Builders of small robot arms keep asking us for a wrist gear they can bolt in and forget. I'd like us to make a hollow-shaft strain wave gear unit, size 14, ratio 50 (51 is fine too), sealed and with its output bearing built in. Figure on 6,000 a year. It holds a 5 kg tool 100 mm off the axis: 5.4 N m rated, 18 N m at every start and stop, 35 N m for a moment in an emergency stop. People also lean on these arms, so it has to survive 60 N m of tilt. The customer's servo is 100 W and turns our input at 2,000 rpm in normal running. No play you can feel, and position error within 2 arcmin.

It has to drop into existing arms. On the fixed side they centre on 74 h7 at the mounting end or 70 h7 above it, with eight M3 screws on a 64 mm circle. On the output it's a 36 h7 boss, 7.5 mm high, and M3 on a 44 mm circle: twelve places at 30 degrees, of which they use eight and leave us four at right angles. The motor hub slides 6 mm over a 20 h7 shaft end and is held by three radial M3 screws 2.5 mm from the end. Cables go through the middle, so keep 14 mm clear. At most 60 mm long overall and 800 g. It runs indoors, 0 to 40 °C, in any position, and the grease must stay in.

I'd like it to cost us no more than about €190 to make, all in. We're a turning and grinding shop. Special tooth forms we can only cut in straight strokes, as we have no hob for them, and we can't shot peen. Forgings and standard bearings we can buy.

**Design reasoning**

**What the wrist asks of the gear**

1. *Torque.* 5 kg × 9.81 × 0.1 m is 4.9 N m, inside the 5.4 N m rating. Starts and stops at 18 N m set the fatigue loads. The 35 N m stop sets static strength and the grip of the screws.
2. *Flexing.* The toothed sleeve bends twice per input turn, 4,000 times a minute at 2,000 rpm. It passes ten million bends in 42 hours, so its stresses must stay below the endurance limit.
3. *Accuracy.* 2 arcmin at the 17.9 mm pitch radius is 0.010 mm. The cam and its bearing journals must therefore be ground together.

**Getting a 14 mm hole through the middle**

4. *A hat, not a cup.* The shaft is 20 mm outside a 14 mm bore. A cup-shaped flexspline would bolt down inside its own 34 mm barrel, where 7 mm is left each side of the shaft. An M3 head takes 5.5 mm, leaving 1.5 mm for the diaphragm. The flexspline is a silk hat instead: its brim turns outward and is clamped on the 64 mm circle.
5. *Hold the flexspline, turn the circular spline.* With 100 and 102 teeth the ratio is 102 / 2 = 51, in the input's sense.
6. *Cam and shaft in one piece.* A separate cam would add a fit to the 0.010 mm error budget.

**One bearing between two bolt circles**

7. The turning ring must close round the M3 threads on 44 mm, which reach 47 mm. The outer raceway must stay inside the 3.5 mm holes on 64 mm, which start at 60.5 mm. A pair of 50 x 65 x 7 ball bearings runs into those holes. One row of crossed rollers on a 50 mm circle fits and takes tilt alone.
8. The cost aim settles make or buy. A plain bought crossed roller bearing would still need two housings with bolt holes. Here the two races are the housings, in 100Cr6 turned from bearing tube.
9. At 60 N m, 19 of the 38 rollers carry: those lying one way on the side pressed down, those lying the other way on the side that lifts. The worst takes 4 × 60 / (0.05 × 19) = 253 N axially, or 357 N on its flank. Over 2.6 mm of contact that gives about 1,600 MPa, against roughly 4,000 MPa allowed at rest. The flanks get a 1 mm hard skin; cores and threads stay soft.
10. A full complement needs a way in: a 6 mm side hole, closed by a plug that carries the raceway on.

**A sleeve that bends for ever**

11. The flexspline is 42CrMo4, cut from bar bought at 36 HRC. No quench can then warp a 0.2 mm wall, and no forging dies are paid for. The barrel's neck is 0.16 mm thick. At 35 N m its shear is 35,000 / (2π × 17.08² × 0.16) = 119 MPa, against a shear yield of about 500 MPa.
12. The cam lifts the wall by 0.35 mm. Under the teeth the wall is 0.29 mm, so plain bending is 210,000 × 0.145 × 3 × 0.35 / 17.1² = about 109 MPa, before the tooth gaps raise it. We can't peen, so the gaps are wide and fully rounded. I estimate 275 MPa at the roots, still to be tested.
13. The barrel opens as a cone when spread. The teeth therefore sink by 0.05 mm toward mouth and heel.

**Shaft, covers and grease**

14. The shaft is 42CrMo4 bar at 30 HRC, with hard chrome where the seals run. It turns in two 6804 bearings, one in each cover. Gear thrust at 35 N m is estimated at 80 N; a wave washer on a chosen shim preloads the bearings with 95 to 120 N.
15. The covers are C45 steel. An M3 screw of class 12.9 at 2 N m pulls about 3.3 kN, which is 235 MPa under a 5.5 mm head and too close to the yield of common aluminium. Aluminium would save mass, but steel already meets the limit.
16. The four cover screws on the output alone hold 4 × 3.3 kN × 0.15 × 22 mm = 44 N m by friction, above 35. The host's eight on the fixed side hold 127 N m.
17. Two shaft seals, one main seal and five O-rings close every way out.

**Making**

- Large cover: turned from a bought forging. Small cover: turned from a sawn slug.
- Flexspline: turned, toothed in straight strokes while the barrel is still thick, then bored thin.
- Circular spline: ductile iron bar, turned and broached; pilots ground last, centred in the teeth.
- Rings: turned, drilled, hardened, ground. The plug is ground to match its ring, and the two stay a numbered pair.
- Shaft: turned; cam and journals ground in one holding. Cam collar: turned from tube.
- Bought: wave bearing 25 x 34 x 6, ball bearings, rollers, seals, O-rings, washer, shims, spring pin, screws.

**Assembly and service**

1. Nest the two rings, feed the rollers through the side hole, set the plug and pin it. Grease the rollers and press in the main seal.
2. Lay in an O-ring and pass the flexspline through the inner ring; screw on the large cover, with its O-ring, by four M3 x 8.
3. Press the wave bearing on the cam, add the collar, then both ball bearings.
4. Gauge the heights, choose the shim, and lay shim and washer in the large cover.
5. Grease the teeth and the wave bearing, then lower the shaft in while turning it. The lower bearing, 32 mm, passes the 34 mm barrel. Chamfer and flare give 0.42 mm of lead-in for the 0.35 mm lift.
6. Add the circular spline and small cover, with an O-ring under each. Tighten four M3 x 12 crosswise while the shaft turns, so the mesh centres itself.
7. Press in the shaft seals from outside. They can be renewed without opening the gear.

There is no wiring. The host's cables pass through the bore, whose wall turns at motor speed, so the host should line it with a fixed sleeve, which takes a little of the 14 mm. Customers must be asked whether their cables still fit.

**Check against the brief**

- Ratio: met, 51:1.
- Length: met, 52.5 mm against 60. Mass: met, 710 g against 800.
- Mounting faces: met, 74 h7 and 70 h7 with eight holes on 64 mm; boss 36 h7, 7.5 mm high, with twelve places on 44 mm, four of them ours.
- Input end: met, 20 h7 over 6 mm, three M3 at 2.5 mm. Bore: met at 14 mm, before any sleeve.
- 5.4 and 18 N m: fatigue life to be tested.
- 35 N m: screw grip and barrel shear hold; tooth skipping to be tested.
- 60 N m tilt: roller stress holds. The host's worst output screw sees 4 × 60 / (0.044 × 8) = 682 N against 3.3 kN of preload. How far the plug's spring pin gives is to be tested.
- 100 W servo: it gives about 0.32 N m at 3,000 rpm. Rated load needs 5.4 / 51 = 0.11 N m before losses, about 0.2 with them, to be tested. Starts at 18 N m need over 0.35 N m, so they rely on the servo's short-time torque, which the customer has yet to confirm.
- Play and 2 arcmin: to be tested.
- Grease tightness in any position, 0 to 40 °C: to be tested.
- €190 at 6,000 a year: not costed; shop hours, pairing included, and bought parts have to be priced before release. Made races, bar instead of a flexspline forging and standard bearings keep the cost down.

Weak spots still open: cam, wave bearing and splines are gauged and paired as sets, which costs labour. The plug pin's centre stands only 1.15 pin diameters from the head's seat, because the ring has no more room there. The circular spline has 0.65 mm of wall between tooth roots and spigot. The strength of pin seat and wall has to be worked out before release.

design.py (build123d, millimetres) builds the pieces and their assembly, and ends with product, the parts list, where each made piece names the folder of its shop programs. Its other words: bodies: what moves as one, the first standing still; joins: how the copies of a body hold; joints: a tree, each at 0 in the pose drawn; flexible: thin and springy; couples: gears, screws, belts and cables; order: each copy with the way it comes from, and how far; show: about six seconds of the product at work; stands: false if it is held, hung or bolted down; mounted: what a wall, door or bench holds; bends: pressed aside as the other moves; part_of: the larger machine; yearly: how many are made in a year; spec: the ratings, loads, sizes and flows of such a product; tools: tool points with their payload; tolerances: datums, sizes and fits that matter, by piece.

FILE: design.py
"""Hollow-shaft strain wave gear unit, size 14, ratio 50, with a crossed roller output bearing.

The shaft's oval cam spreads the flexspline into the circular spline in two zones. With the large cover
bolted down, each turn of the shaft moves the circular spline and the small cover on by two teeth.
Three lip seals and five O-rings keep a few grams of lithium grease in. Motor, brake and encoder are the host's.
"""
from math import cos, pi, radians, sin, sqrt

from build123d import *


# Edges and fits
EDGE = 0.5
BLEND = 1  # on the small cover's boss and the large cover's rim
LEAD_IN = 0.3
ENTRY_L, ENTRY_FLARE = 0.5, 0.12  # a slim lead-in where the wall has no room for 45 degrees
PILOT_PLAY = 0.02
SLIDE_PLAY = 0.01
PRESS = 0.01

# M3 screws, the unit's own and the host's
SCREW_D, SCREW_PITCH = 3, 0.5
BOLT_HOLE_D, BOLT_MOUTH_D = 3.5, 3.8
COUNTERBORE_D = 6.5
THREAD_DEPTH, TAP_DRILL_DEPTH = 6, 7
TAP_DRILL_D = SCREW_D - SCREW_PITCH
COVER_SCREWS = 4
CAP_SCREW_L, CAP_HEAD_D, CAP_HEAD_H, CAP_KEY = 12, 5.5, 3, 2.5
BUTTON_SCREW_L, BUTTON_HEAD_D, BUTTON_HEAD_H, BUTTON_KEY = 8, 5.7, 1.65, 2

# Mounting faces of a size 14 hollow-shaft unit: PCD 64 on the fixed side, PCD 44 on the output
FIXED_PCD, FIXED_BOLTS = 64, 8
FIRST_FIXED_BOLT = 180 / FIXED_BOLTS
OUTPUT_PCD, OUTPUT_PLACES = 44, 12
BOSS_D = 36
FIXED_CLOCK, OUTPUT_CLOCK = 52.5, 60  # where the first cover screw of each side stands

# Gearing: double-arc teeth. Over the balls the flanks touch from the long axis to 40 degrees beside it
# Cam, wave bearing and both splines are gauged for size and paired as a set without play
MODULE, PRESSURE_ANGLE = 0.35, 9  # at the pitch circle, where the hollow foot of a flank meets its round head
FLEX_TEETH, SPLINE_TEETH = 100, 102
RATIO = SPLINE_TEETH / (SPLINE_TEETH - FLEX_TEETH)
LIFT = MODULE
FLEX_PITCH_D, FLEX_TIP_D, FLEX_GAP_W = 35.1, 35.8, 0.64  # wide, fully rounded gaps hold the rim's bending under 280 MPa
SPLINE_PITCH_D, SPLINE_TIP_D, SPLINE_GAP_W = FLEX_PITCH_D + 2 * LIFT, 35.45, 0.47
FLEX_FOOT, FLEX_HEAD = (0.3, 45), [(0.8, 19), (0.25, 40)]  # radius and sweep of each arc, from the pitch circle on
SPLINE_FOOT, SPLINE_HEAD = (1, 24), [(0.22, 72)]
CROWN = 0.05  # the barrel opens as a cone, so the teeth sink by this from the ball row to mouth and heel
FIRST_FLEX_GAP, FIRST_SPLINE_GAP = 180 / FLEX_TEETH - FIXED_CLOCK, -OUTPUT_CLOCK  # a tooth faces a gap on the cam's long axis

# Ball bearings 6804 ZZ and their wave washer
BEARING_BORE, BEARING_D, BEARING_W = 20, 32, 7
BEARING_SEAT_D = BEARING_D + SLIDE_PLAY  # 32 H7: both outer rings slide
BEARING_SPLIT_D = 23.8
WASHER_BORE, WASHER_D, WASHER_T, WASHER_WAVES = 27, 31.6, 0.45, 4
WASHER_ROOM, WASHER_FREE_H = 0.8, 1.3  # 95 to 120 N, against 80 N of thrust from the gear at the momentary 35 N m
SHIM_D, SHIM_T = 31.8, 0.4  # chosen from 0.2 to 1 in steps of 0.1, to bring the washer's room within 0.05

# Lip seals 20 x 30 x 4.5 and 49 x 58 x 5
SHAFT_SEAL_D, SHAFT_SEAL_W = 30, 4.5
MAIN_SEAL_D, MAIN_SEAL_W = 58, 5
SEAL_SUNK = 0.2
LIP_GRIP, CASE_GRIP = 0.15, 0.1  # a side
SEAL_SEAT_DEPTH = SHAFT_SEAL_W + SEAL_SUNK
MAIN_SEAT_DEPTH = MAIN_SEAL_W + SEAL_SUNK
WEB_BORE, WEB_T = 28, 0.8  # between seal and ball bearing

# O-rings 56 x 1 at the flexspline's flange and 38 x 0.6 round the circular spline's spigots
FLANGE_ORING_BORE, FLANGE_CORD = 56, 1
GROOVE_W, GROOVE_DEPTH = 1.5, 0.75
SPIGOT_CORD = 0.6
GLAND_D, GLAND_DEPTH = 39.7, 0.45

# Large cover
LARGE_D, LARGE_H = 74, 9
LARGE_PLATE_T, LARGE_BOSS_H = 4, 5.5
HUB_D, HUB_H = 33.6, 8.2
LARGE_COUNTERBORE_DEPTH = 2.2

# Flexspline
FLEX_H, FLEX_BORE = 23.4, 34
FLANGE_T, FLANGE_BORE, FLANGE_FILLET = 2.4, 54, 0.8
DIAPHRAGM_Z = 2.1
DIAPHRAGM_T, DIAPHRAGM_INNER_T = 0.16, 0.25  # supple enough to hold the bend under 260 MPa
BEND_R = 1.4
BARREL_T = 0.2
NECK_T, NECK_L = 0.8 * BARREL_T, 2
TOOTH_L, TOOTH_RUN_OUT = 7, 2

# Crossed roller bearing
RING_D, RING_H = 70, 14.1
RING_BORE = 51
INNER_D, INNER_BORE, INNER_RAISE = 49, 36.8, 1
INNER_PILOT_DEPTH = 4.5
ROLLER_PCD, ROLLER_D, ROLLER_L, ROLLERS = 50, 4, 3.8, 38  # full complement, graded for a light preload
RACE_H = 4.9  # above the outer ring's lower face
RACE_HALF = ROLLER_D / sqrt(2)
RELIEF_W, RELIEF_REACH = 1, 3.1
RACE_SKIN = 1  # hardened depth under the ground flanks; core and threads stay soft
PLUG_D, PLUG_L, PLUG_ANGLE = 6, 9.1, 45
PLUG_HEAD_D, PLUG_HEAD_H, PLUG_COUNTERBORE_D = 7.8, 0.6, 8  # the head stops it flush with the raceway and stays inside the ring's 70 h7 pilot
PLUG_SEAT_R = RING_BORE / 2 + PLUG_L - PLUG_HEAD_H
PLUG_SLOT_W, PLUG_SLOT_DEPTH = 1, 0.3  # in line with the raceway, to clock it
PLUG_THREAD_DEPTH, PLUG_DRILL_DEPTH = 2.5, 3.5  # M3, for the rod that sets and pulls it
PLUG_ORING_BORE, PLUG_CORD = 4.8, 0.8
PLUG_GROOVE_X, PLUG_GROOVE_W = 3.85, 1.1  # between raceway and pin
PIN_D, PIN_L, PIN_WALL, PIN_PCD = 2, 10, 0.4, 63.4  # spring pin ISO 8752 in a through hole between the seats of main seal and plug head
PIN_DRAW = 0.03  # the plug's hole stands so much further out, so the pin draws the head onto its seat
PLUG_PIN_X = (PIN_PCD - RING_BORE) / 2 + PIN_DRAW

# Circular spline
SPLINE_D, SPLINE_H = 50, 6
SPIGOT_D, SPIGOT_H, COLLAR_H = 38, 3, 1

# Small cover
SMALL_D, SMALL_H, SMALL_BOSS_H = 54, 8, 7.5
SMALL_COUNTERBORE_DEPTH = 3.3
SKIRT_H = 2.5
RECESS_D, RECESS_DEPTH = 38.2, 1.2

# Wave bearing 25 x 34 x 6
WAVE_BORE, WAVE_W, WAVE_RING_T = 25, 6, 0.95
WAVE_PCD = (WAVE_BORE + FLEX_BORE) / 2
WAVE_SUNK = 0.2
BALL_ROW_H = FLEX_H - WAVE_SUNK - WAVE_W / 2  # above the flexspline's lower face
BALL_D, BALLS = 3.175, 23
TRACK_R = 0.515 * BALL_D
TRACK_OFFSET = TRACK_R - BALL_D / 2  # both tracks touch the balls: the press on the cam takes up the bearing's radial play
RETAINER_T, RETAINER_BACK, RETAINER_PRONG, POCKET_D = 1.6, 3.2, 0.9, 3.3

# Heights above the shaft's lower end
MOUNT_Z = 12
FLEX_Z = MOUNT_Z + LARGE_PLATE_T
RING_Z = FLEX_Z + FLANGE_T
RACE_Z = RING_Z + RACE_H
INNER_Z = RING_Z + INNER_RAISE
SPLINE_Z = INNER_Z + RING_H
SMALL_Z = SPLINE_Z + SPLINE_H - SKIRT_H
OUTPUT_Z = SMALL_Z + SMALL_H
LENGTH = OUTPUT_Z + SMALL_BOSS_H
WAVE_Z = FLEX_Z + BALL_ROW_H
LOWER_WEB_Z = MOUNT_Z - LARGE_BOSS_H + SEAL_SEAT_DEPTH + WEB_T
LOWER_BEARING_Z = LOWER_WEB_Z + SHIM_T + WASHER_ROOM
UPPER_BEARING_Z = LENGTH - SEAL_SEAT_DEPTH - WEB_T - BEARING_W

# Shaft
SHAFT_BORE = 14
CHROME_T = 0.01  # on the seal tracks
INPUT_D, INPUT_L = BEARING_BORE - SLIDE_PLAY, 6  # 20 h7 for the motor's hub or pulley
SHAFT_END_D = INPUT_D - 2 * CHROME_T  # 20 h7 as plated, so that the ball bearings slide over
JOURNAL_D, SHOULDER_D = BEARING_BORE + PRESS, 22  # journals 20 k5
SHOULDER_Z = LOWER_BEARING_Z + BEARING_W
UNDERCUT_D, UNDERCUT_W = 19.6, 1
GUARD_D, GUARD_T, GUARD_GAP = 29, 1, 0.3  # flange that keeps the ball retainer in
GUARD_TOP = WAVE_Z - RETAINER_BACK - GUARD_GAP
CAM_D, CAM_SHOULDER_D = WAVE_BORE + 2 * PRESS, 27
CAM_BLANK_D, CAM_UNDERCUT_D, CAM_LEAD_IN = 26, 24, 1  # the cone spreads the round bearing onto the oval
CAM_Z = WAVE_Z - WAVE_W / 2
INPUT_HOLES, INPUT_HOLE_Z = 3, 2.5  # M3, for the motor's hub or pulley

# Cam collar
KEEPER_BORE, KEEPER_HUB_D, KEEPER_T, KEEPER_PLAY = SHOULDER_D + 0.1, 23.7, 0.5, 0.05
KEEPER_H = UPPER_BEARING_Z - CAM_Z - WAVE_W - KEEPER_PLAY


def chamfered(corners):
    """(radius, z) points of a turned contour from its corners: (diameter, z) or (diameter, z, chamfer)."""
    spots = [Vector(corner[0] / 2, corner[1]) for corner in corners]
    points = []
    for k, (spot, corner) in enumerate(zip(spots, corners)):
        sides = (spots[k - 1], spots[(k + 1) % len(spots)])
        points += [spot + (side - spot).normalized() * corner[2] for side in sides] if corner[2:] else [spot]
    return [(point.X, point.Y) for point in points]


def half_section(*corners):
    with BuildSketch(Plane.XZ) as sketch:
        with BuildLine():
            Polyline(chamfered(corners), close=True)
        make_face()
    return sketch.sketch


def raceway(z, x=ROLLER_PCD / 2):
    """The square channel of the crossed rollers, with a grinding relief at both roots."""
    with BuildSketch(Plane.XZ) as sketch:
        with Locations((x, z)):
            Rectangle(ROLLER_D, ROLLER_D, rotation=45)
            Rectangle(2 * RELIEF_REACH, RELIEF_W)
    return sketch.sketch


def polar(radius, angle):
    return radius * cos(radians(angle)), radius * sin(radians(angle))


def gap_outline(pitch_d, width, way, foot_arc, head_arcs):
    """The tangent arcs round a tooth gap that lies about x and opens outward (way 1) or inward (way -1)."""
    spot, heading = Vector(pitch_d / 2, width / 2), Vector(way * cos(radians(PRESSURE_ANGLE)), sin(radians(PRESSURE_ANGLE)))
    with BuildLine() as outline:
        foot = JernArc(spot, -heading, foot_arc[0], way * foot_arc[1])
        for radius, angle in head_arcs:
            head = JernArc(spot, heading, radius, way * angle)
            spot, heading = head @ 1, head % 1
        mirror(about=Plane.XZ)
        TangentArc(foot @ 1, ((foot @ 1).X, -(foot @ 1).Y), tangent=foot % 1)
    return outline.wire()


def flex_gap():
    return gap_outline(FLEX_PITCH_D, FLEX_GAP_W, 1, FLEX_FOOT, FLEX_HEAD)


def spline_gap():
    return gap_outline(SPLINE_PITCH_D, SPLINE_GAP_W, -1, SPLINE_FOOT, SPLINE_HEAD)


def gap_section(outline, z, sunk=0):
    with BuildSketch(Plane((-sunk, 0, z), x_dir=(1, 0, 0))) as gap:
        with BuildLine():
            add(outline)
            Line(outline @ 0, outline @ 1)
        make_face()
    return gap.sketch


def crowning():
    """(z, how far the flexspline's teeth are sunk) at run-out, heel, ball row and mouth."""
    return [(FLEX_H - TOOTH_L - TOOTH_RUN_OUT, CROWN), (FLEX_H - TOOTH_L, CROWN), (BALL_ROW_H, 0), (FLEX_H, CROWN)]


def oval(diameter):
    """Half axes of a circle once the cam has spread it."""
    return diameter / 2 + LIFT, diameter / 2 - LIFT


def make_large_cover():
    """Origin: the middle of the mounting face."""
    seal_floor = SEAL_SEAT_DEPTH - LARGE_BOSS_H
    with BuildPart() as cover:
        revolve(half_section(
            (SHAFT_SEAL_D, -LARGE_BOSS_H, LEAD_IN), (BOSS_D, -LARGE_BOSS_H, EDGE), (BOSS_D, 0),
            (LARGE_D, 0, EDGE), (LARGE_D, LARGE_H), (RING_D, LARGE_H, LEAD_IN), (RING_D, LARGE_PLATE_T),
            (HUB_D, LARGE_PLATE_T), (HUB_D, HUB_H), (BEARING_SEAT_D, HUB_H, LEAD_IN), (BEARING_SEAT_D, seal_floor + WEB_T),
            (WEB_BORE, seal_floor + WEB_T), (WEB_BORE, seal_floor), (SHAFT_SEAL_D, seal_floor)))
        fillet(cover.faces().sort_by(Axis.Z)[-1].outer_wire().edges(), BLEND)
        with BuildSketch(Plane.XY.offset(LARGE_PLATE_T)):
            Circle(FLANGE_ORING_BORE / 2 + GROOVE_W)
            Circle(FLANGE_ORING_BORE / 2, mode=Mode.SUBTRACT)
        extrude(amount=-GROOVE_DEPTH, mode=Mode.SUBTRACT)
        with PolarLocations(FIXED_PCD / 2, FIXED_BOLTS, FIRST_FIXED_BOLT):
            Hole(BOLT_HOLE_D / 2)
        with Locations(Rot(180, 0, 0)), PolarLocations(FIXED_PCD / 2, COVER_SCREWS):
            CounterBoreHole(BOLT_HOLE_D / 2, COUNTERBORE_D / 2, LARGE_COUNTERBORE_DEPTH)
    return cover.part


def make_small_cover():
    """Origin: the middle of the skirt's edge."""
    top = SMALL_H + SMALL_BOSS_H
    seal_floor = top - SEAL_SEAT_DEPTH
    with BuildPart() as cover:
        revolve(half_section(
            (SPLINE_D, 0, LEAD_IN), (SMALL_D, 0, EDGE), (SMALL_D, SMALL_H, LEAD_IN), (BOSS_D, SMALL_H),
            (BOSS_D, top), (SHAFT_SEAL_D, top, LEAD_IN), (SHAFT_SEAL_D, seal_floor), (WEB_BORE, seal_floor),
            (WEB_BORE, seal_floor - WEB_T), (BEARING_SEAT_D, seal_floor - WEB_T), (BEARING_SEAT_D, SKIRT_H + RECESS_DEPTH, LEAD_IN),
            (RECESS_D, SKIRT_H + RECESS_DEPTH), (RECESS_D, SKIRT_H + GLAND_DEPTH), (GLAND_D, SKIRT_H + GLAND_DEPTH),
            (GLAND_D, SKIRT_H), (SPLINE_D, SKIRT_H)))
        fillet(cover.faces().sort_by(Axis.Z)[-1].outer_wire().edges(), BLEND)
        with Locations((0, 0, SMALL_H)), PolarLocations(OUTPUT_PCD / 2, OUTPUT_PLACES):
            CounterSinkHole(BOLT_HOLE_D / 2, BOLT_MOUTH_D / 2, counter_sink_angle=90)
        with Locations((0, 0, SMALL_H)), PolarLocations(OUTPUT_PCD / 2, COVER_SCREWS):
            Hole(COUNTERBORE_D / 2, SMALL_COUNTERBORE_DEPTH)
    return cover.part


def flexspline_wall():
    """The hat's wall as two runs of edges in (radius, z): inside from flange to mouth, outside from mouth to flange."""
    bore, rim, flange = FLEX_BORE / 2, RING_D - PILOT_PLAY, FLANGE_BORE / 2
    bend, neck_z, band_z = bore + BEND_R, DIAPHRAGM_Z + BEND_R, FLEX_H - TOOTH_L
    with BuildLine() as inside:
        Polyline(chamfered([(rim - 2 * LEAD_IN, 0), (FLANGE_BORE, 0, LEAD_IN), (FLANGE_BORE, DIAPHRAGM_Z - FLANGE_FILLET)]))
        RadiusArc((flange, DIAPHRAGM_Z - FLANGE_FILLET), (flange - FLANGE_FILLET, DIAPHRAGM_Z), -FLANGE_FILLET)
        Line((flange - FLANGE_FILLET, DIAPHRAGM_Z), (bend, DIAPHRAGM_Z))
        RadiusArc((bend, DIAPHRAGM_Z), (bore, neck_z), BEND_R)
        Polyline((bore, neck_z), (bore, FLEX_H - ENTRY_L), (bore + ENTRY_FLARE, FLEX_H))
    with BuildLine() as outside:
        barrel = Polyline(chamfered([
            (FLEX_BORE + 2 * ENTRY_FLARE, FLEX_H), (FLEX_TIP_D - 2 * CROWN, FLEX_H, EDGE), (FLEX_TIP_D, BALL_ROW_H),
            (FLEX_TIP_D - 2 * CROWN, band_z), (FLEX_BORE + 2 * BARREL_T, band_z - TOOTH_RUN_OUT),
            (FLEX_BORE + 2 * BARREL_T, neck_z + NECK_L), (FLEX_BORE + 2 * NECK_T, neck_z + NECK_L / 2),
            (FLEX_BORE + 2 * NECK_T, neck_z + DIAPHRAGM_INNER_T - NECK_T)]))
        knee = TangentArc(barrel @ 1, (bend, DIAPHRAGM_Z + DIAPHRAGM_INNER_T), tangent=(0, -1))
        ThreePointArc(knee @ 1, ((bend + flange - FLANGE_FILLET) / 2, DIAPHRAGM_Z + DIAPHRAGM_T), (flange, FLANGE_T))
        Polyline(chamfered([(FLANGE_BORE, FLANGE_T), (rim, FLANGE_T, LEAD_IN), (rim, LEAD_IN), (rim - 2 * LEAD_IN, 0)]))
    return inside.line, outside.line


def make_flexspline():
    """Round, as it is made; the wave generator springs it oval, by LIFT at the ball row. Origin: the middle of the flange's lower face."""
    sections = [gap_section(flex_gap(), z, sunk) for z, sunk in crowning()]
    with BuildPart() as gap:
        loft(sections, ruled=True)
    with BuildPart() as flexspline:
        with BuildSketch(Plane.XZ):
            make_face([edge for side in flexspline_wall() for edge in side.edges()])
        revolve()
        with PolarLocations(0, FLEX_TEETH, FIRST_FLEX_GAP):
            add(gap.part, mode=Mode.SUBTRACT)
        with PolarLocations(FIXED_PCD / 2, FIXED_BOLTS, FIRST_FIXED_BOLT):
            Hole(BOLT_HOLE_D / 2)
        with PolarLocations(FIXED_PCD / 2, COVER_SCREWS):
            Hole(BOLT_HOLE_D / 2)
    return flexspline.part


def make_circular_spline():
    """Origin: the middle of the face that lies on the inner ring."""
    spigot, rim, top = SPIGOT_D - PILOT_PLAY, SPLINE_D - PILOT_PLAY, SPLINE_H + COLLAR_H
    section = gap_section(spline_gap(), top)
    with BuildPart() as gap:
        extrude(section, top + SPIGOT_H, dir=(0, 0, -1))
    with BuildPart() as spline:
        revolve(half_section(
            (SPLINE_TIP_D, -SPIGOT_H, LEAD_IN), (spigot, -SPIGOT_H, LEAD_IN), (spigot, 0), (rim, 0, LEAD_IN),
            (rim, SPLINE_H, EDGE), (spigot, SPLINE_H), (spigot, top, LEAD_IN), (SPLINE_TIP_D, top, LEAD_IN)))
        with PolarLocations(0, SPLINE_TEETH, FIRST_SPLINE_GAP):
            add(gap.part, mode=Mode.SUBTRACT)
        with PolarLocations(OUTPUT_PCD / 2, OUTPUT_PLACES):
            Hole(BOLT_HOLE_D / 2)
    return spline.part


def make_outer_ring():
    """Origin: the middle of the face that clamps the flexspline."""
    rim, seal_floor = RING_D - PILOT_PLAY, RING_H - MAIN_SEAT_DEPTH
    with BuildPart() as ring:
        revolve(half_section(
            (RING_BORE, EDGE), (FLANGE_BORE, 0), (rim, 0, LEAD_IN), (rim, RING_H, LEAD_IN), (MAIN_SEAL_D, RING_H, LEAD_IN),
            (MAIN_SEAL_D, seal_floor), (RING_BORE, seal_floor)))
        revolve(raceway(RACE_H), mode=Mode.SUBTRACT)
        with BuildSketch():
            Circle(FLANGE_ORING_BORE / 2 + GROOVE_W)
            Circle(FLANGE_ORING_BORE / 2, mode=Mode.SUBTRACT)
        extrude(amount=GROOVE_DEPTH, mode=Mode.SUBTRACT)
        with Locations((0, 0, RING_H)), PolarLocations(FIXED_PCD / 2, FIXED_BOLTS, FIRST_FIXED_BOLT):
            CounterSinkHole(BOLT_HOLE_D / 2, BOLT_MOUTH_D / 2, counter_sink_angle=90)
        with PolarLocations(FIXED_PCD / 2, COVER_SCREWS):
            Hole(TAP_DRILL_D / 2, TAP_DRILL_DEPTH)
            Hole(SCREW_D / 2, THREAD_DEPTH)
        with Locations(Plane((*polar(PLUG_SEAT_R, PLUG_ANGLE), RACE_H), z_dir=polar(1, PLUG_ANGLE))):
            Cylinder(PLUG_COUNTERBORE_D / 2, 2 * PLUG_HEAD_H, align=(Align.CENTER, Align.CENTER, Align.MIN), mode=Mode.SUBTRACT)
            CounterSinkHole(PLUG_D / 2, PLUG_D / 2 + LEAD_IN, PLUG_L, counter_sink_angle=60)
        with Locations(Pos(polar(PIN_PCD / 2, PLUG_ANGLE)) * Rot(180, 0, 0)):
            CounterSinkHole(PIN_D / 2, PIN_D / 2 + LEAD_IN, counter_sink_angle=90)
    return ring.part


def make_inner_ring():
    """Origin: the middle of the face toward the diaphragm."""
    step_z = RING_H - INNER_PILOT_DEPTH
    with BuildPart() as ring:
        revolve(half_section(
            (INNER_BORE, 0, EDGE), (INNER_D, 0, LEAD_IN), (INNER_D, RING_H, LEAD_IN), (GLAND_D, RING_H),
            (GLAND_D, RING_H - GLAND_DEPTH), (SPIGOT_D + 2 * ENTRY_FLARE, RING_H - GLAND_DEPTH), (SPIGOT_D, RING_H - GLAND_DEPTH - ENTRY_L),
            (SPIGOT_D, step_z), (INNER_BORE, step_z - (SPIGOT_D - INNER_BORE) / 2)))
        revolve(raceway(RACE_H - INNER_RAISE), mode=Mode.SUBTRACT)
        with Locations((0, 0, RING_H)), PolarLocations(OUTPUT_PCD / 2, OUTPUT_PLACES):
            Hole(TAP_DRILL_D / 2, TAP_DRILL_DEPTH)
            Hole(SCREW_D / 2, THREAD_DEPTH)
    return ring.part


def make_loading_plug():
    """Closes the rollers' way in; its flanks run on flush with the ring's raceway. Origin: the middle of its inner end; x points outward."""
    with BuildPart() as plug:
        with BuildSketch(Plane.YZ):
            Circle((PLUG_D - SLIDE_PLAY) / 2)
        extrude(amount=PLUG_L)
        with BuildSketch(Plane.YZ.offset(PLUG_L)):
            Circle(PLUG_HEAD_D / 2)
        extrude(amount=-PLUG_HEAD_H)
        rims = plug.edges().filter_by(GeomType.CIRCLE).sort_by(Axis.X)
        chamfer([rims[0], rims[-1]], LEAD_IN)
        revolve(raceway(0, (ROLLER_PCD - RING_BORE) / 2), Axis((-RING_BORE / 2, 0, 0), (0, 0, 1)), mode=Mode.SUBTRACT)
        with BuildSketch(Plane.YZ.offset(PLUG_GROOVE_X)):
            Circle(PLUG_D)
            Circle(PLUG_ORING_BORE / 2, mode=Mode.SUBTRACT)
        extrude(amount=PLUG_GROOVE_W / 2, both=True, mode=Mode.SUBTRACT)
        with Locations(Plane.YZ.offset(PLUG_L)):
            Box(PLUG_COUNTERBORE_D, PLUG_SLOT_W, 2 * PLUG_SLOT_DEPTH, mode=Mode.SUBTRACT)
            Hole(TAP_DRILL_D / 2, PLUG_DRILL_DEPTH)
            Hole(SCREW_D / 2, PLUG_THREAD_DEPTH)
        with Locations(Pos(PLUG_PIN_X, 0, -PLUG_D / 2) * Rot(180, 0, 0)):
            CounterSinkHole(PIN_D / 2, PIN_D / 2 + LEAD_IN, counter_sink_angle=90)
    return plug.part


def roller_place(k):
    """The middle of the k-th roller; each one lies across its neighbours."""
    return Rot(0, 0, 360 * k / ROLLERS) * Pos(ROLLER_PCD / 2, 0, 0) * Rot(0, -45 if k % 2 else 45, 0)


def make_shaft():
    """Origin: the middle of the input end."""
    cam_top, journal_top = CAM_Z + WAVE_W, UPPER_BEARING_Z + BEARING_W
    with BuildPart() as shaft:
        revolve(half_section(
            (SHAFT_BORE, 0, LEAD_IN), (INPUT_D, 0, LEAD_IN), (INPUT_D, INPUT_L), (SHAFT_END_D, INPUT_L + EDGE),
            (SHAFT_END_D, LOWER_BEARING_Z - EDGE), (JOURNAL_D, LOWER_BEARING_Z),
            (JOURNAL_D, SHOULDER_Z - UNDERCUT_W), (UNDERCUT_D, SHOULDER_Z - UNDERCUT_W), (UNDERCUT_D, SHOULDER_Z),
            (SHOULDER_D, SHOULDER_Z), (SHOULDER_D, GUARD_TOP - GUARD_T), (GUARD_D, GUARD_TOP - GUARD_T), (GUARD_D, GUARD_TOP),
            (CAM_SHOULDER_D, GUARD_TOP), (CAM_SHOULDER_D, CAM_Z), (CAM_UNDERCUT_D, CAM_Z), (CAM_UNDERCUT_D, CAM_Z + UNDERCUT_W),
            (CAM_BLANK_D, CAM_Z + UNDERCUT_W), (CAM_BLANK_D, cam_top, CAM_LEAD_IN), (SHOULDER_D, cam_top), (SHOULDER_D, UPPER_BEARING_Z),
            (UNDERCUT_D, UPPER_BEARING_Z), (UNDERCUT_D, UPPER_BEARING_Z + UNDERCUT_W), (JOURNAL_D, UPPER_BEARING_Z + UNDERCUT_W),
            (JOURNAL_D, journal_top), (SHAFT_END_D, journal_top + EDGE), (SHAFT_END_D, LENGTH, LEAD_IN), (SHAFT_BORE, LENGTH, LEAD_IN)))
        with BuildSketch(Plane.XY.offset(cam_top)):
            Circle(GUARD_D / 2)
            Ellipse(*oval(CAM_D), mode=Mode.SUBTRACT)
        extrude(amount=UNDERCUT_W - WAVE_W, mode=Mode.SUBTRACT)
        with Locations((0, 0, INPUT_HOLE_Z)), PolarLocations(INPUT_D / 2, INPUT_HOLES), Locations(Rot(0, 90, 0)):
            Hole(SCREW_D / 2, INPUT_D / 4)
    return shaft.part


def make_cam_collar():
    """Captive under the upper ball bearing's inner ring; keeps the wave bearing on the cam when the gear brakes. Origin: the middle of its lower face."""
    with BuildPart() as collar:
        revolve(half_section((KEEPER_BORE, 0, LEAD_IN), (CAM_SHOULDER_D, 0), (CAM_SHOULDER_D, KEEPER_T), (KEEPER_HUB_D, KEEPER_T),
                             (KEEPER_HUB_D, KEEPER_H), (KEEPER_BORE, KEEPER_H)))
    return collar.part


def wave_ring(seat_d, side):
    """A ring of the flexible bearing, oval as it sits on the cam; the balls run outside it (side 1) or inside it (side -1)."""
    bore, outside = sorted((seat_d, seat_d + 2 * side * WAVE_RING_T))
    track = oval(WAVE_PCD + 2 * side * TRACK_OFFSET)
    with BuildPart() as ring:
        with BuildSketch():
            Ellipse(*oval(outside))
            Ellipse(*oval(bore), mode=Mode.SUBTRACT)
        extrude(amount=WAVE_W / 2, both=True)
        chamfer(ring.edges().filter_by(GeomType.ELLIPSE).sort_by(SortBy.LENGTH, reverse=side < 0)[:2], LEAD_IN)
        with BuildSketch(Plane.XZ):
            with Locations((track[0], 0)):
                Circle(TRACK_R)
        sweep(path=Edge.make_ellipse(*track), mode=Mode.SUBTRACT)
    return ring.part


def make_wave_inner_ring():
    return wave_ring(WAVE_BORE, 1)


def make_wave_outer_ring():
    return wave_ring(FLEX_BORE, -1)


def make_wave_ball():
    with BuildPart() as ball:
        Sphere(BALL_D / 2)
    return ball.part


def ball_place(k):
    angle = 360 * k / BALLS
    (long, short), (x, y) = oval(WAVE_PCD), polar(1, angle)
    return Location((*polar(1 / sqrt((x / long) ** 2 + (y / short) ** 2), angle), WAVE_Z))


def make_wave_retainer():
    """A crown with radial pockets. Origin: the middle of the ball row."""
    with BuildPart() as retainer:
        with BuildSketch(Plane.XY.offset(-RETAINER_BACK)):
            Circle((WAVE_PCD + RETAINER_T) / 2)
            Circle((WAVE_PCD - RETAINER_T) / 2, mode=Mode.SUBTRACT)
        extrude(amount=RETAINER_BACK + RETAINER_PRONG)
        with PolarLocations(WAVE_PCD / 2, BALLS):
            Cylinder(POCKET_D / 2, 2 * RETAINER_T, rotation=(0, 90, 0), mode=Mode.SUBTRACT)
    return retainer.part


def make_roller():
    with BuildPart() as roller:
        Cylinder(ROLLER_D / 2, ROLLER_L)
        chamfer(roller.edges().filter_by(GeomType.CIRCLE), ROLLER_D / 20)
    return roller.part


def make_plug_pin():
    """As the hole closes it; it is 2.3 across when free."""
    with BuildPart() as pin:
        Cylinder(PIN_D / 2 + PRESS, PIN_L, align=(Align.CENTER, Align.CENTER, Align.MIN))
        chamfer(pin.edges().filter_by(GeomType.CIRCLE), PIN_D / 10)
        Hole(PIN_D / 2 - PIN_WALL)
        Box(PIN_WALL / 2, PIN_D, PIN_L, align=(Align.CENTER, Align.MIN, Align.MIN), mode=Mode.SUBTRACT)
    return pin.part


def make_bearing_inner():
    with BuildPart() as ring:
        revolve(half_section((BEARING_BORE, 0, LEAD_IN), (BEARING_SPLIT_D, 0), (BEARING_SPLIT_D, BEARING_W), (BEARING_BORE, BEARING_W, LEAD_IN)))
    return ring.part


def make_bearing_outer():
    """Outer ring, balls and shields as one."""
    bore = BEARING_SPLIT_D + 0.2
    with BuildPart() as ring:
        revolve(half_section((bore, 0), (BEARING_D, 0, LEAD_IN), (BEARING_D, BEARING_W, LEAD_IN), (bore, BEARING_W)))
    return ring.part


def make_wave_washer():
    """At its free height. Origin: its middle."""
    rise, steps = (WASHER_FREE_H - WASHER_T) / 2, 12 * WASHER_WAVES
    with BuildPart() as washer:
        rims = [Edge.make_spline([(*polar(d / 2, 360 * k / steps), rise * cos(2 * pi * WASHER_WAVES * k / steps) - WASHER_T / 2)
                                  for k in range(steps)], periodic=True) for d in (WASHER_BORE, WASHER_D)]
        add(Solid.extrude(Face.make_surface_from_curves(*rims), (0, 0, WASHER_T)))
    return washer.part


def make_shim():
    with BuildPart() as shim:
        Cylinder(SHIM_D / 2, SHIM_T, align=(Align.CENTER, Align.CENTER, Align.MIN))
        Hole(WASHER_BORE / 2)
    return shim.part


def lip_seal(shaft, seat, width):
    """A rubber-cased seal with dust lip, main lip and garter spring. Origin: the middle of its open side, which faces the grease."""
    case, lip = seat + 2 * CASE_GRIP, shaft - 2 * LIP_GRIP
    wall, heel, spring = 1, shaft + 2.2, 0.55
    with BuildPart() as seal:
        revolve(half_section(
            (case, 0, LEAD_IN), (case, width, LEAD_IN / 2), (heel, width), (heel - EDGE, width - wall), (shaft, width - EDGE),
            (shaft, width - wall), (shaft + wall, width / 2 + LEAD_IN), (lip, 1.3 * wall), (shaft + wall, EDGE), (heel + wall, EDGE),
            (heel, 1.3 * wall), (heel + wall, width - 1.4 * wall), (case - 2.4 * wall, width - 1.4 * wall), (case - 2 * wall, 0)))
        with Locations((0, 0, 1.4 * wall)):
            Torus((heel + wall) / 2, spring)
    return seal.part


def make_shaft_seal():
    return lip_seal(SHAFT_END_D, SHAFT_SEAL_D, SHAFT_SEAL_W)


def make_main_seal():
    return lip_seal(INNER_D, MAIN_SEAL_D, MAIN_SEAL_W)


def make_flange_o_ring():
    with BuildPart() as ring:
        Torus((FLANGE_ORING_BORE + FLANGE_CORD) / 2, FLANGE_CORD / 2)
    return ring.part


def make_spigot_o_ring():
    with BuildPart() as ring:
        Torus((SPIGOT_D + SPIGOT_CORD) / 2, SPIGOT_CORD / 2)
    return ring.part


def make_plug_o_ring():
    with BuildPart() as ring:
        Torus((PLUG_ORING_BORE + PLUG_CORD) / 2, PLUG_CORD / 2)
    return ring.part


def make_cap_screw():
    with BuildPart() as screw:
        revolve(half_section((0, -CAP_SCREW_L), (SCREW_D, -CAP_SCREW_L, LEAD_IN), (SCREW_D, 0), (CAP_HEAD_D, 0),
                             (CAP_HEAD_D, CAP_HEAD_H, LEAD_IN), (0, CAP_HEAD_H)))
        with BuildSketch(Plane.XY.offset(CAP_HEAD_H)):
            RegularPolygon(CAP_KEY / 2, 6, major_radius=False)
        extrude(amount=-0.55 * CAP_HEAD_H, mode=Mode.SUBTRACT)
    return screw.part


def make_button_screw():
    with BuildPart() as screw:
        revolve(half_section((0, -BUTTON_SCREW_L), (SCREW_D, -BUTTON_SCREW_L, LEAD_IN), (SCREW_D, 0), (BUTTON_HEAD_D, 0),
                             (BUTTON_HEAD_D, BUTTON_HEAD_H), (0, BUTTON_HEAD_H)))
        fillet(screw.edges().filter_by(GeomType.CIRCLE).sort_by(Axis.Z)[-1], 0.9 * BUTTON_HEAD_H)
        with BuildSketch(Plane.XY.offset(BUTTON_HEAD_H)):
            RegularPolygon(BUTTON_KEY / 2, 6, major_radius=False)
        extrude(amount=-0.65 * BUTTON_HEAD_H, mode=Mode.SUBTRACT)
    return screw.part


def fixed_at(z, angle=0, radius=0):
    return Rot(0, 0, FIXED_CLOCK + angle) * Pos(radius, 0, z)


def output_at(z, angle=0, radius=0):
    return Rot(0, 0, OUTPUT_CLOCK + angle) * Pos(radius, 0, z)


if __name__ == "__main__":
    roller, wave_ball = make_roller(), make_wave_ball()
    bearing_inner, bearing_outer, shaft_seal = make_bearing_inner(), make_bearing_outer(), make_shaft_seal()
    flange_o_ring, spigot_o_ring = make_flange_o_ring(), make_spigot_o_ring()
    cap_screw, button_screw = make_cap_screw(), make_button_screw()
    screw_angles, over = range(0, 360, 360 // COVER_SCREWS), Rot(180, 0, 0)
    assembly = Compound(children=[
        fixed_at(MOUNT_Z) * make_large_cover(),  # Large cover-1
        fixed_at(FLEX_Z) * make_flexspline(),  # Flexspline-1
        fixed_at(RING_Z) * make_outer_ring(),  # Outer ring-1
        fixed_at(RACE_Z, PLUG_ANGLE, RING_BORE / 2) * make_loading_plug(),  # Loading plug-1
        fixed_at(RACE_Z, PLUG_ANGLE, RING_BORE / 2 + PLUG_GROOVE_X) * Rot(0, 90, 0) * make_plug_o_ring(),  # Plug O ring-1
        fixed_at(RING_Z + LEAD_IN, PLUG_ANGLE, PIN_PCD / 2) * make_plug_pin(),  # Plug pin-1
        *[fixed_at(RACE_Z, PLUG_ANGLE) * roller_place(k) * roller for k in range(ROLLERS)],  # Roller
        output_at(INNER_Z) * make_inner_ring(),  # Inner ring-1
        output_at(SPLINE_Z) * make_circular_spline(),  # Circular spline-1
        output_at(SMALL_Z) * make_small_cover(),  # Small cover-1
        Location() * make_shaft(),  # Shaft-1
        Location((0, 0, CAM_Z + WAVE_W)) * make_cam_collar(),  # Cam collar-1
        Location((0, 0, WAVE_Z)) * make_wave_inner_ring(),  # Wave inner ring-1
        Location((0, 0, WAVE_Z)) * make_wave_outer_ring(),  # Wave outer ring-1
        Location((0, 0, WAVE_Z)) * make_wave_retainer(),  # Wave retainer-1
        *[ball_place(k) * wave_ball for k in range(BALLS)],  # Wave ball
        *[Location((0, 0, z)) * bearing_inner for z in (LOWER_BEARING_Z, UPPER_BEARING_Z)],  # Bearing inner
        *[Location((0, 0, z)) * bearing_outer for z in (LOWER_BEARING_Z, UPPER_BEARING_Z)],  # Bearing outer
        Location((0, 0, LOWER_WEB_Z)) * make_shim(),  # Shim-1
        Location((0, 0, LOWER_BEARING_Z - WASHER_ROOM / 2)) * make_wave_washer(),  # Wave washer-1
        Location((0, 0, LOWER_WEB_Z - WEB_T)) * over * shaft_seal,  # Shaft seal-1
        Location((0, 0, LENGTH - SEAL_SEAT_DEPTH)) * shaft_seal,  # Shaft seal-2
        Location((0, 0, RING_Z + RING_H - MAIN_SEAT_DEPTH)) * make_main_seal(),  # Main seal-1
        *[Location((0, 0, z)) * flange_o_ring for z in (FLEX_Z - GROOVE_DEPTH / 2, RING_Z + GROOVE_DEPTH / 2)],  # Flange O ring
        *[Location((0, 0, z)) * spigot_o_ring for z in (SPLINE_Z - GLAND_DEPTH / 2, SPLINE_Z + SPLINE_H + GLAND_DEPTH / 2)],  # Spigot O ring
        *[output_at(OUTPUT_Z - SMALL_COUNTERBORE_DEPTH, a, OUTPUT_PCD / 2) * cap_screw for a in screw_angles],  # Cap screw
        *[fixed_at(MOUNT_Z + LARGE_COUNTERBORE_DEPTH, a, FIXED_PCD / 2) * over * button_screw for a in screw_angles],  # Button screw
    ])


def copies(name, count):
    return [f"{name}-{k + 1}" for k in range(count)]


def put(names, way, travel):
    return {"put": names, "from": way, "travel": travel}


def fed(name, pitches):
    """In through the loading hole, then pushed so many roller pitches round the raceway."""
    turn = {"turn": {"at": [0, 0, RACE_Z], "axis": ABOVE, "angle": -360 * pitches / ROLLERS}} if pitches else {}
    return {**put([name], LOADING_WAY, 15), **turn}


ABOVE, BELOW = [0, 0, 1], [0, 0, -1]
LOADING_WAY = [*polar(1, FIXED_CLOCK + PLUG_ANGLE), 0]
DARK_STEEL = "#5f5e64 steel"  # black oxide on ground faces
WAVE_BEARING = "flexible ball bearing 25 x 34 x 6"
WAVE_PARTS = ["Wave inner ring-1", "Wave outer ring-1", "Wave retainer-1", *copies("Wave ball", BALLS)]

product = {
    "name": "Hollow-shaft strain wave gear unit, size 14, ratio 50",
    "yearly": 6000,
    "pieces": {
        "Large cover": {"folder": "large_cover", "material": "steel C45", "finish": "steel"},
        "Small cover": {"folder": "small_cover", "material": "steel C45", "finish": "steel"},
        "Flexspline": {"folder": "flexspline", "material": "alloy steel 42CrMo4", "finish": "steel", "flexible": True},
        # Pearlitic iron, EN-GJS-700-2
        "Circular spline": {"folder": "circular_spline", "material": "ductile iron", "finish": "steel"},
        "Shaft": {"folder": "shaft", "material": "alloy steel 42CrMo4", "finish": "steel"},
        "Cam collar": {"folder": "cam_collar", "material": "steel C45", "finish": "steel"},
        "Outer ring": {"folder": "outer_ring", "material": "bearing steel 100Cr6", "finish": DARK_STEEL},
        "Inner ring": {"folder": "inner_ring", "material": "bearing steel 100Cr6", "finish": "steel"},
        "Loading plug": {"folder": "loading_plug", "material": "bearing steel 100Cr6", "finish": DARK_STEEL},
        "Roller": {"bought": "bearing roller 4 x 3.8", "material": "bearing steel 100Cr6", "finish": "steel", "grams": 0.37},
        "Plug pin": {"bought": "slotted spring pin ISO 8752 2 x 10", "material": "spring steel", "finish": "blackened steel", "grams": 0.15},
        "Wave inner ring": {"bought": WAVE_BEARING, "material": "bearing steel 100Cr6", "finish": "steel", "grams": 3.4},
        "Wave outer ring": {"bought": WAVE_BEARING, "material": "bearing steel 100Cr6", "finish": "steel", "grams": 4.3},
        "Wave ball": {"bought": WAVE_BEARING, "material": "bearing steel 100Cr6", "finish": "chrome", "grams": 0.13},
        "Wave retainer": {"bought": WAVE_BEARING, "material": "PA6-GF30", "finish": "#b08a4a plastic", "grams": 0.5},
        "Bearing inner": {"bought": "BEARING 6804"},
        "Bearing outer": {"bought": "BEARING 6804"},
        "Wave washer": {"bought": "wave spring washer 27 x 31.6 x 0.45", "material": "spring steel", "finish": "blackened steel", "grams": 0.7, "flexible": True},
        "Shim": {"bought": "shim ring 27 x 31.8 x 0.4", "material": "spring steel", "finish": "steel", "grams": 0.7},
        "Shaft seal": {"bought": "radial lip seal 20 x 30 x 4.5 NBR", "material": "rubber NBR", "finish": "#33312f rubber", "grams": 3},
        "Main seal": {"bought": "radial lip seal 49 x 58 x 5 NBR", "material": "rubber NBR", "finish": "#121212 rubber", "grams": 7},
        "Flange O ring": {"bought": "ORING 56x1", "material": "rubber NBR"},
        "Spigot O ring": {"bought": "ORING 38x0.6", "material": "rubber NBR"},
        "Plug O ring": {"bought": "ORING 4.8x0.8", "material": "rubber NBR"},
        # Both kinds of screw go in with threadlocker, which is not listed as a join
        "Cap screw": {"bought": "ISO4762 M3x12", "finish": "blackened steel"},
        "Button screw": {"bought": "ISO7380 M3x8", "finish": "blackened steel"},
    },
    "bodies": {
        "housing": ["Large cover-1", "Flexspline-1", "Outer ring-1"],
        "output": ["Inner ring-1", "Circular spline-1", "Small cover-1", "Bearing outer-2", "Shaft seal-2",
                   *copies("Spigot O ring", 2), *copies("Cap screw", COVER_SCREWS)],
        "wave generator": ["Shaft-1", "Cam collar-1", *copies("Bearing inner", 2), *WAVE_PARTS],
    },
    "joins": [
        ["Bearing inner-1", "Shaft-1", "press"], ["Bearing inner-2", "Shaft-1", "press"], ["Wave inner ring-1", "Shaft-1", "press"],
        ["Shaft seal-1", "Large cover-1", "press"], ["Shaft seal-2", "Small cover-1", "press"], ["Main seal-1", "Outer ring-1", "press"],
        ["Plug pin-1", "Outer ring-1", "press"], ["Plug pin-1", "Loading plug-1", "press"],
    ],
    "joints": [
        {"name": "input", "type": "hinge", "on": "housing", "moves": "wave generator", "at": [0, 0, LOWER_BEARING_Z + BEARING_W / 2], "axis": ABOVE},
        {"name": "output", "type": "hinge", "on": "housing", "moves": "output", "at": [0, 0, RACE_Z], "axis": ABOVE},
    ],
    # 51:1 in the input's sense with the flexspline held, 50:1 against it with the circular spline held
    # The wave generator drives through the flexspline, whose teeth it presses into the circular spline
    "couples": [{"follows": "output", "drive": "input", "ratio": 1 / RATIO, "between": ["Circular spline-1", "Flexspline-1"]}],
    "bends": [["Flexspline-1", "Wave outer ring-1"]],
    "order": [
        # Both rings lie in a stepped nest that centres them; a magazine in the loading hole pushes each roller in at its tilt
        {"put": ["Outer ring-1"]},
        put(["Inner ring-1"], ABOVE, 20),
        *[fed(f"Roller-{k + 1}", k) for k in reversed(range(ROLLERS))],
        {"group": "plug", "steps": [{"put": ["Loading plug-1"]}, put(["Plug O ring-1"], [-x for x in LOADING_WAY], 10)]},
        put(["@plug"], LOADING_WAY, 15),
        put(["Plug pin-1"], BELOW, 15),
        put(["Main seal-1"], ABOVE, 10),
        put(["Flange O ring-2"], BELOW, 5),
        put(["Flexspline-1"], BELOW, 30),
        {"group": "input cover", "steps": [{"put": ["Large cover-1"]}, put(["Flange O ring-1"], ABOVE, 15)]},
        put(["@input cover"], BELOW, 15),
        put(copies("Button screw", COVER_SCREWS), BELOW, 20),
        # Housing, circular spline, small cover and the shaft with its bearings are gauged for height, and the shim is chosen to suit
        put(["Shim-1"], ABOVE, 35),
        put(["Wave washer-1"], ABOVE, 35),
        {"group": "wave generator", "steps": [
            {"put": ["Shaft-1"]}, put(WAVE_PARTS, ABOVE, 25), put(["Cam collar-1"], ABOVE, 20),
            put(["Bearing inner-2", "Bearing outer-2"], ABOVE, 20), put(["Bearing inner-1", "Bearing outer-1"], BELOW, 25)]},
        # The lower ball bearing finds its seat first; then the wave bearing's chamfer meets the flared mouth and spreads it as the shaft is turned
        put(["@wave generator"], ABOVE, 45),
        put(["Spigot O ring-1"], ABOVE, 25),
        put(["Circular spline-1"], ABOVE, 25),
        put(["Spigot O ring-2"], ABOVE, 20),
        put(["Small cover-1"], ABOVE, 20),
        # The screws are drawn up crosswise while the shaft turns, so that the mesh centres itself within the pilots' play
        put(copies("Cap screw", COVER_SCREWS), ABOVE, 25),
        # The shaft seals go in last, from outside, over a sleeve that guards their lips
        put(["Shaft seal-1"], BELOW, 15),
        put(["Shaft seal-2"], ABOVE, 10),
    ],
    "show": [
        {"move": {"input": 720}, "seconds": 1.5, "steady": True},
        {"move": {"input": 180 * RATIO}, "seconds": 3},
        {"move": {"input": 90 * RATIO}, "seconds": 1.5},
    ],
    "stands": False,
    "mounted": ["Large cover-1"],
    "part_of": "robot wrist joint",
    "tools": [{"on": "Small cover-1", "at": [0, 0, OUTPUT_Z], "payload_kg": 5}],
    # The host centres on the output's boss, 36 h7, and on the large cover's rim, 74 h7
    "tolerances": {
        "Small cover": {"features": [{"at": [BOSS_D / 2, 0, SMALL_H + SMALL_BOSS_H / 2], "size": "h7"}]},
        "Large cover": {"features": [{"at": [LARGE_D / 2, 0, LARGE_H / 2], "size": "h7"}]},
    },
    "spec": {
        "size": [LARGE_D, LARGE_D, LENGTH],
        "grams": 710,
        "mates": [["Large cover-1", f"PCD {FIXED_PCD}"], ["Small cover-1", f"PCD {OUTPUT_PCD}"]],
        # 5.4 N m rated and 18 at start and stop, from a servo of 100 W
        "work": [{"drive": "input", "by": "motor", "out": "output", "travel": 360 / RATIO, "newtons": 5400, "rated": 320}],
        "loads": [{"joint": "output", "newton_metres": 18}],
    },
}
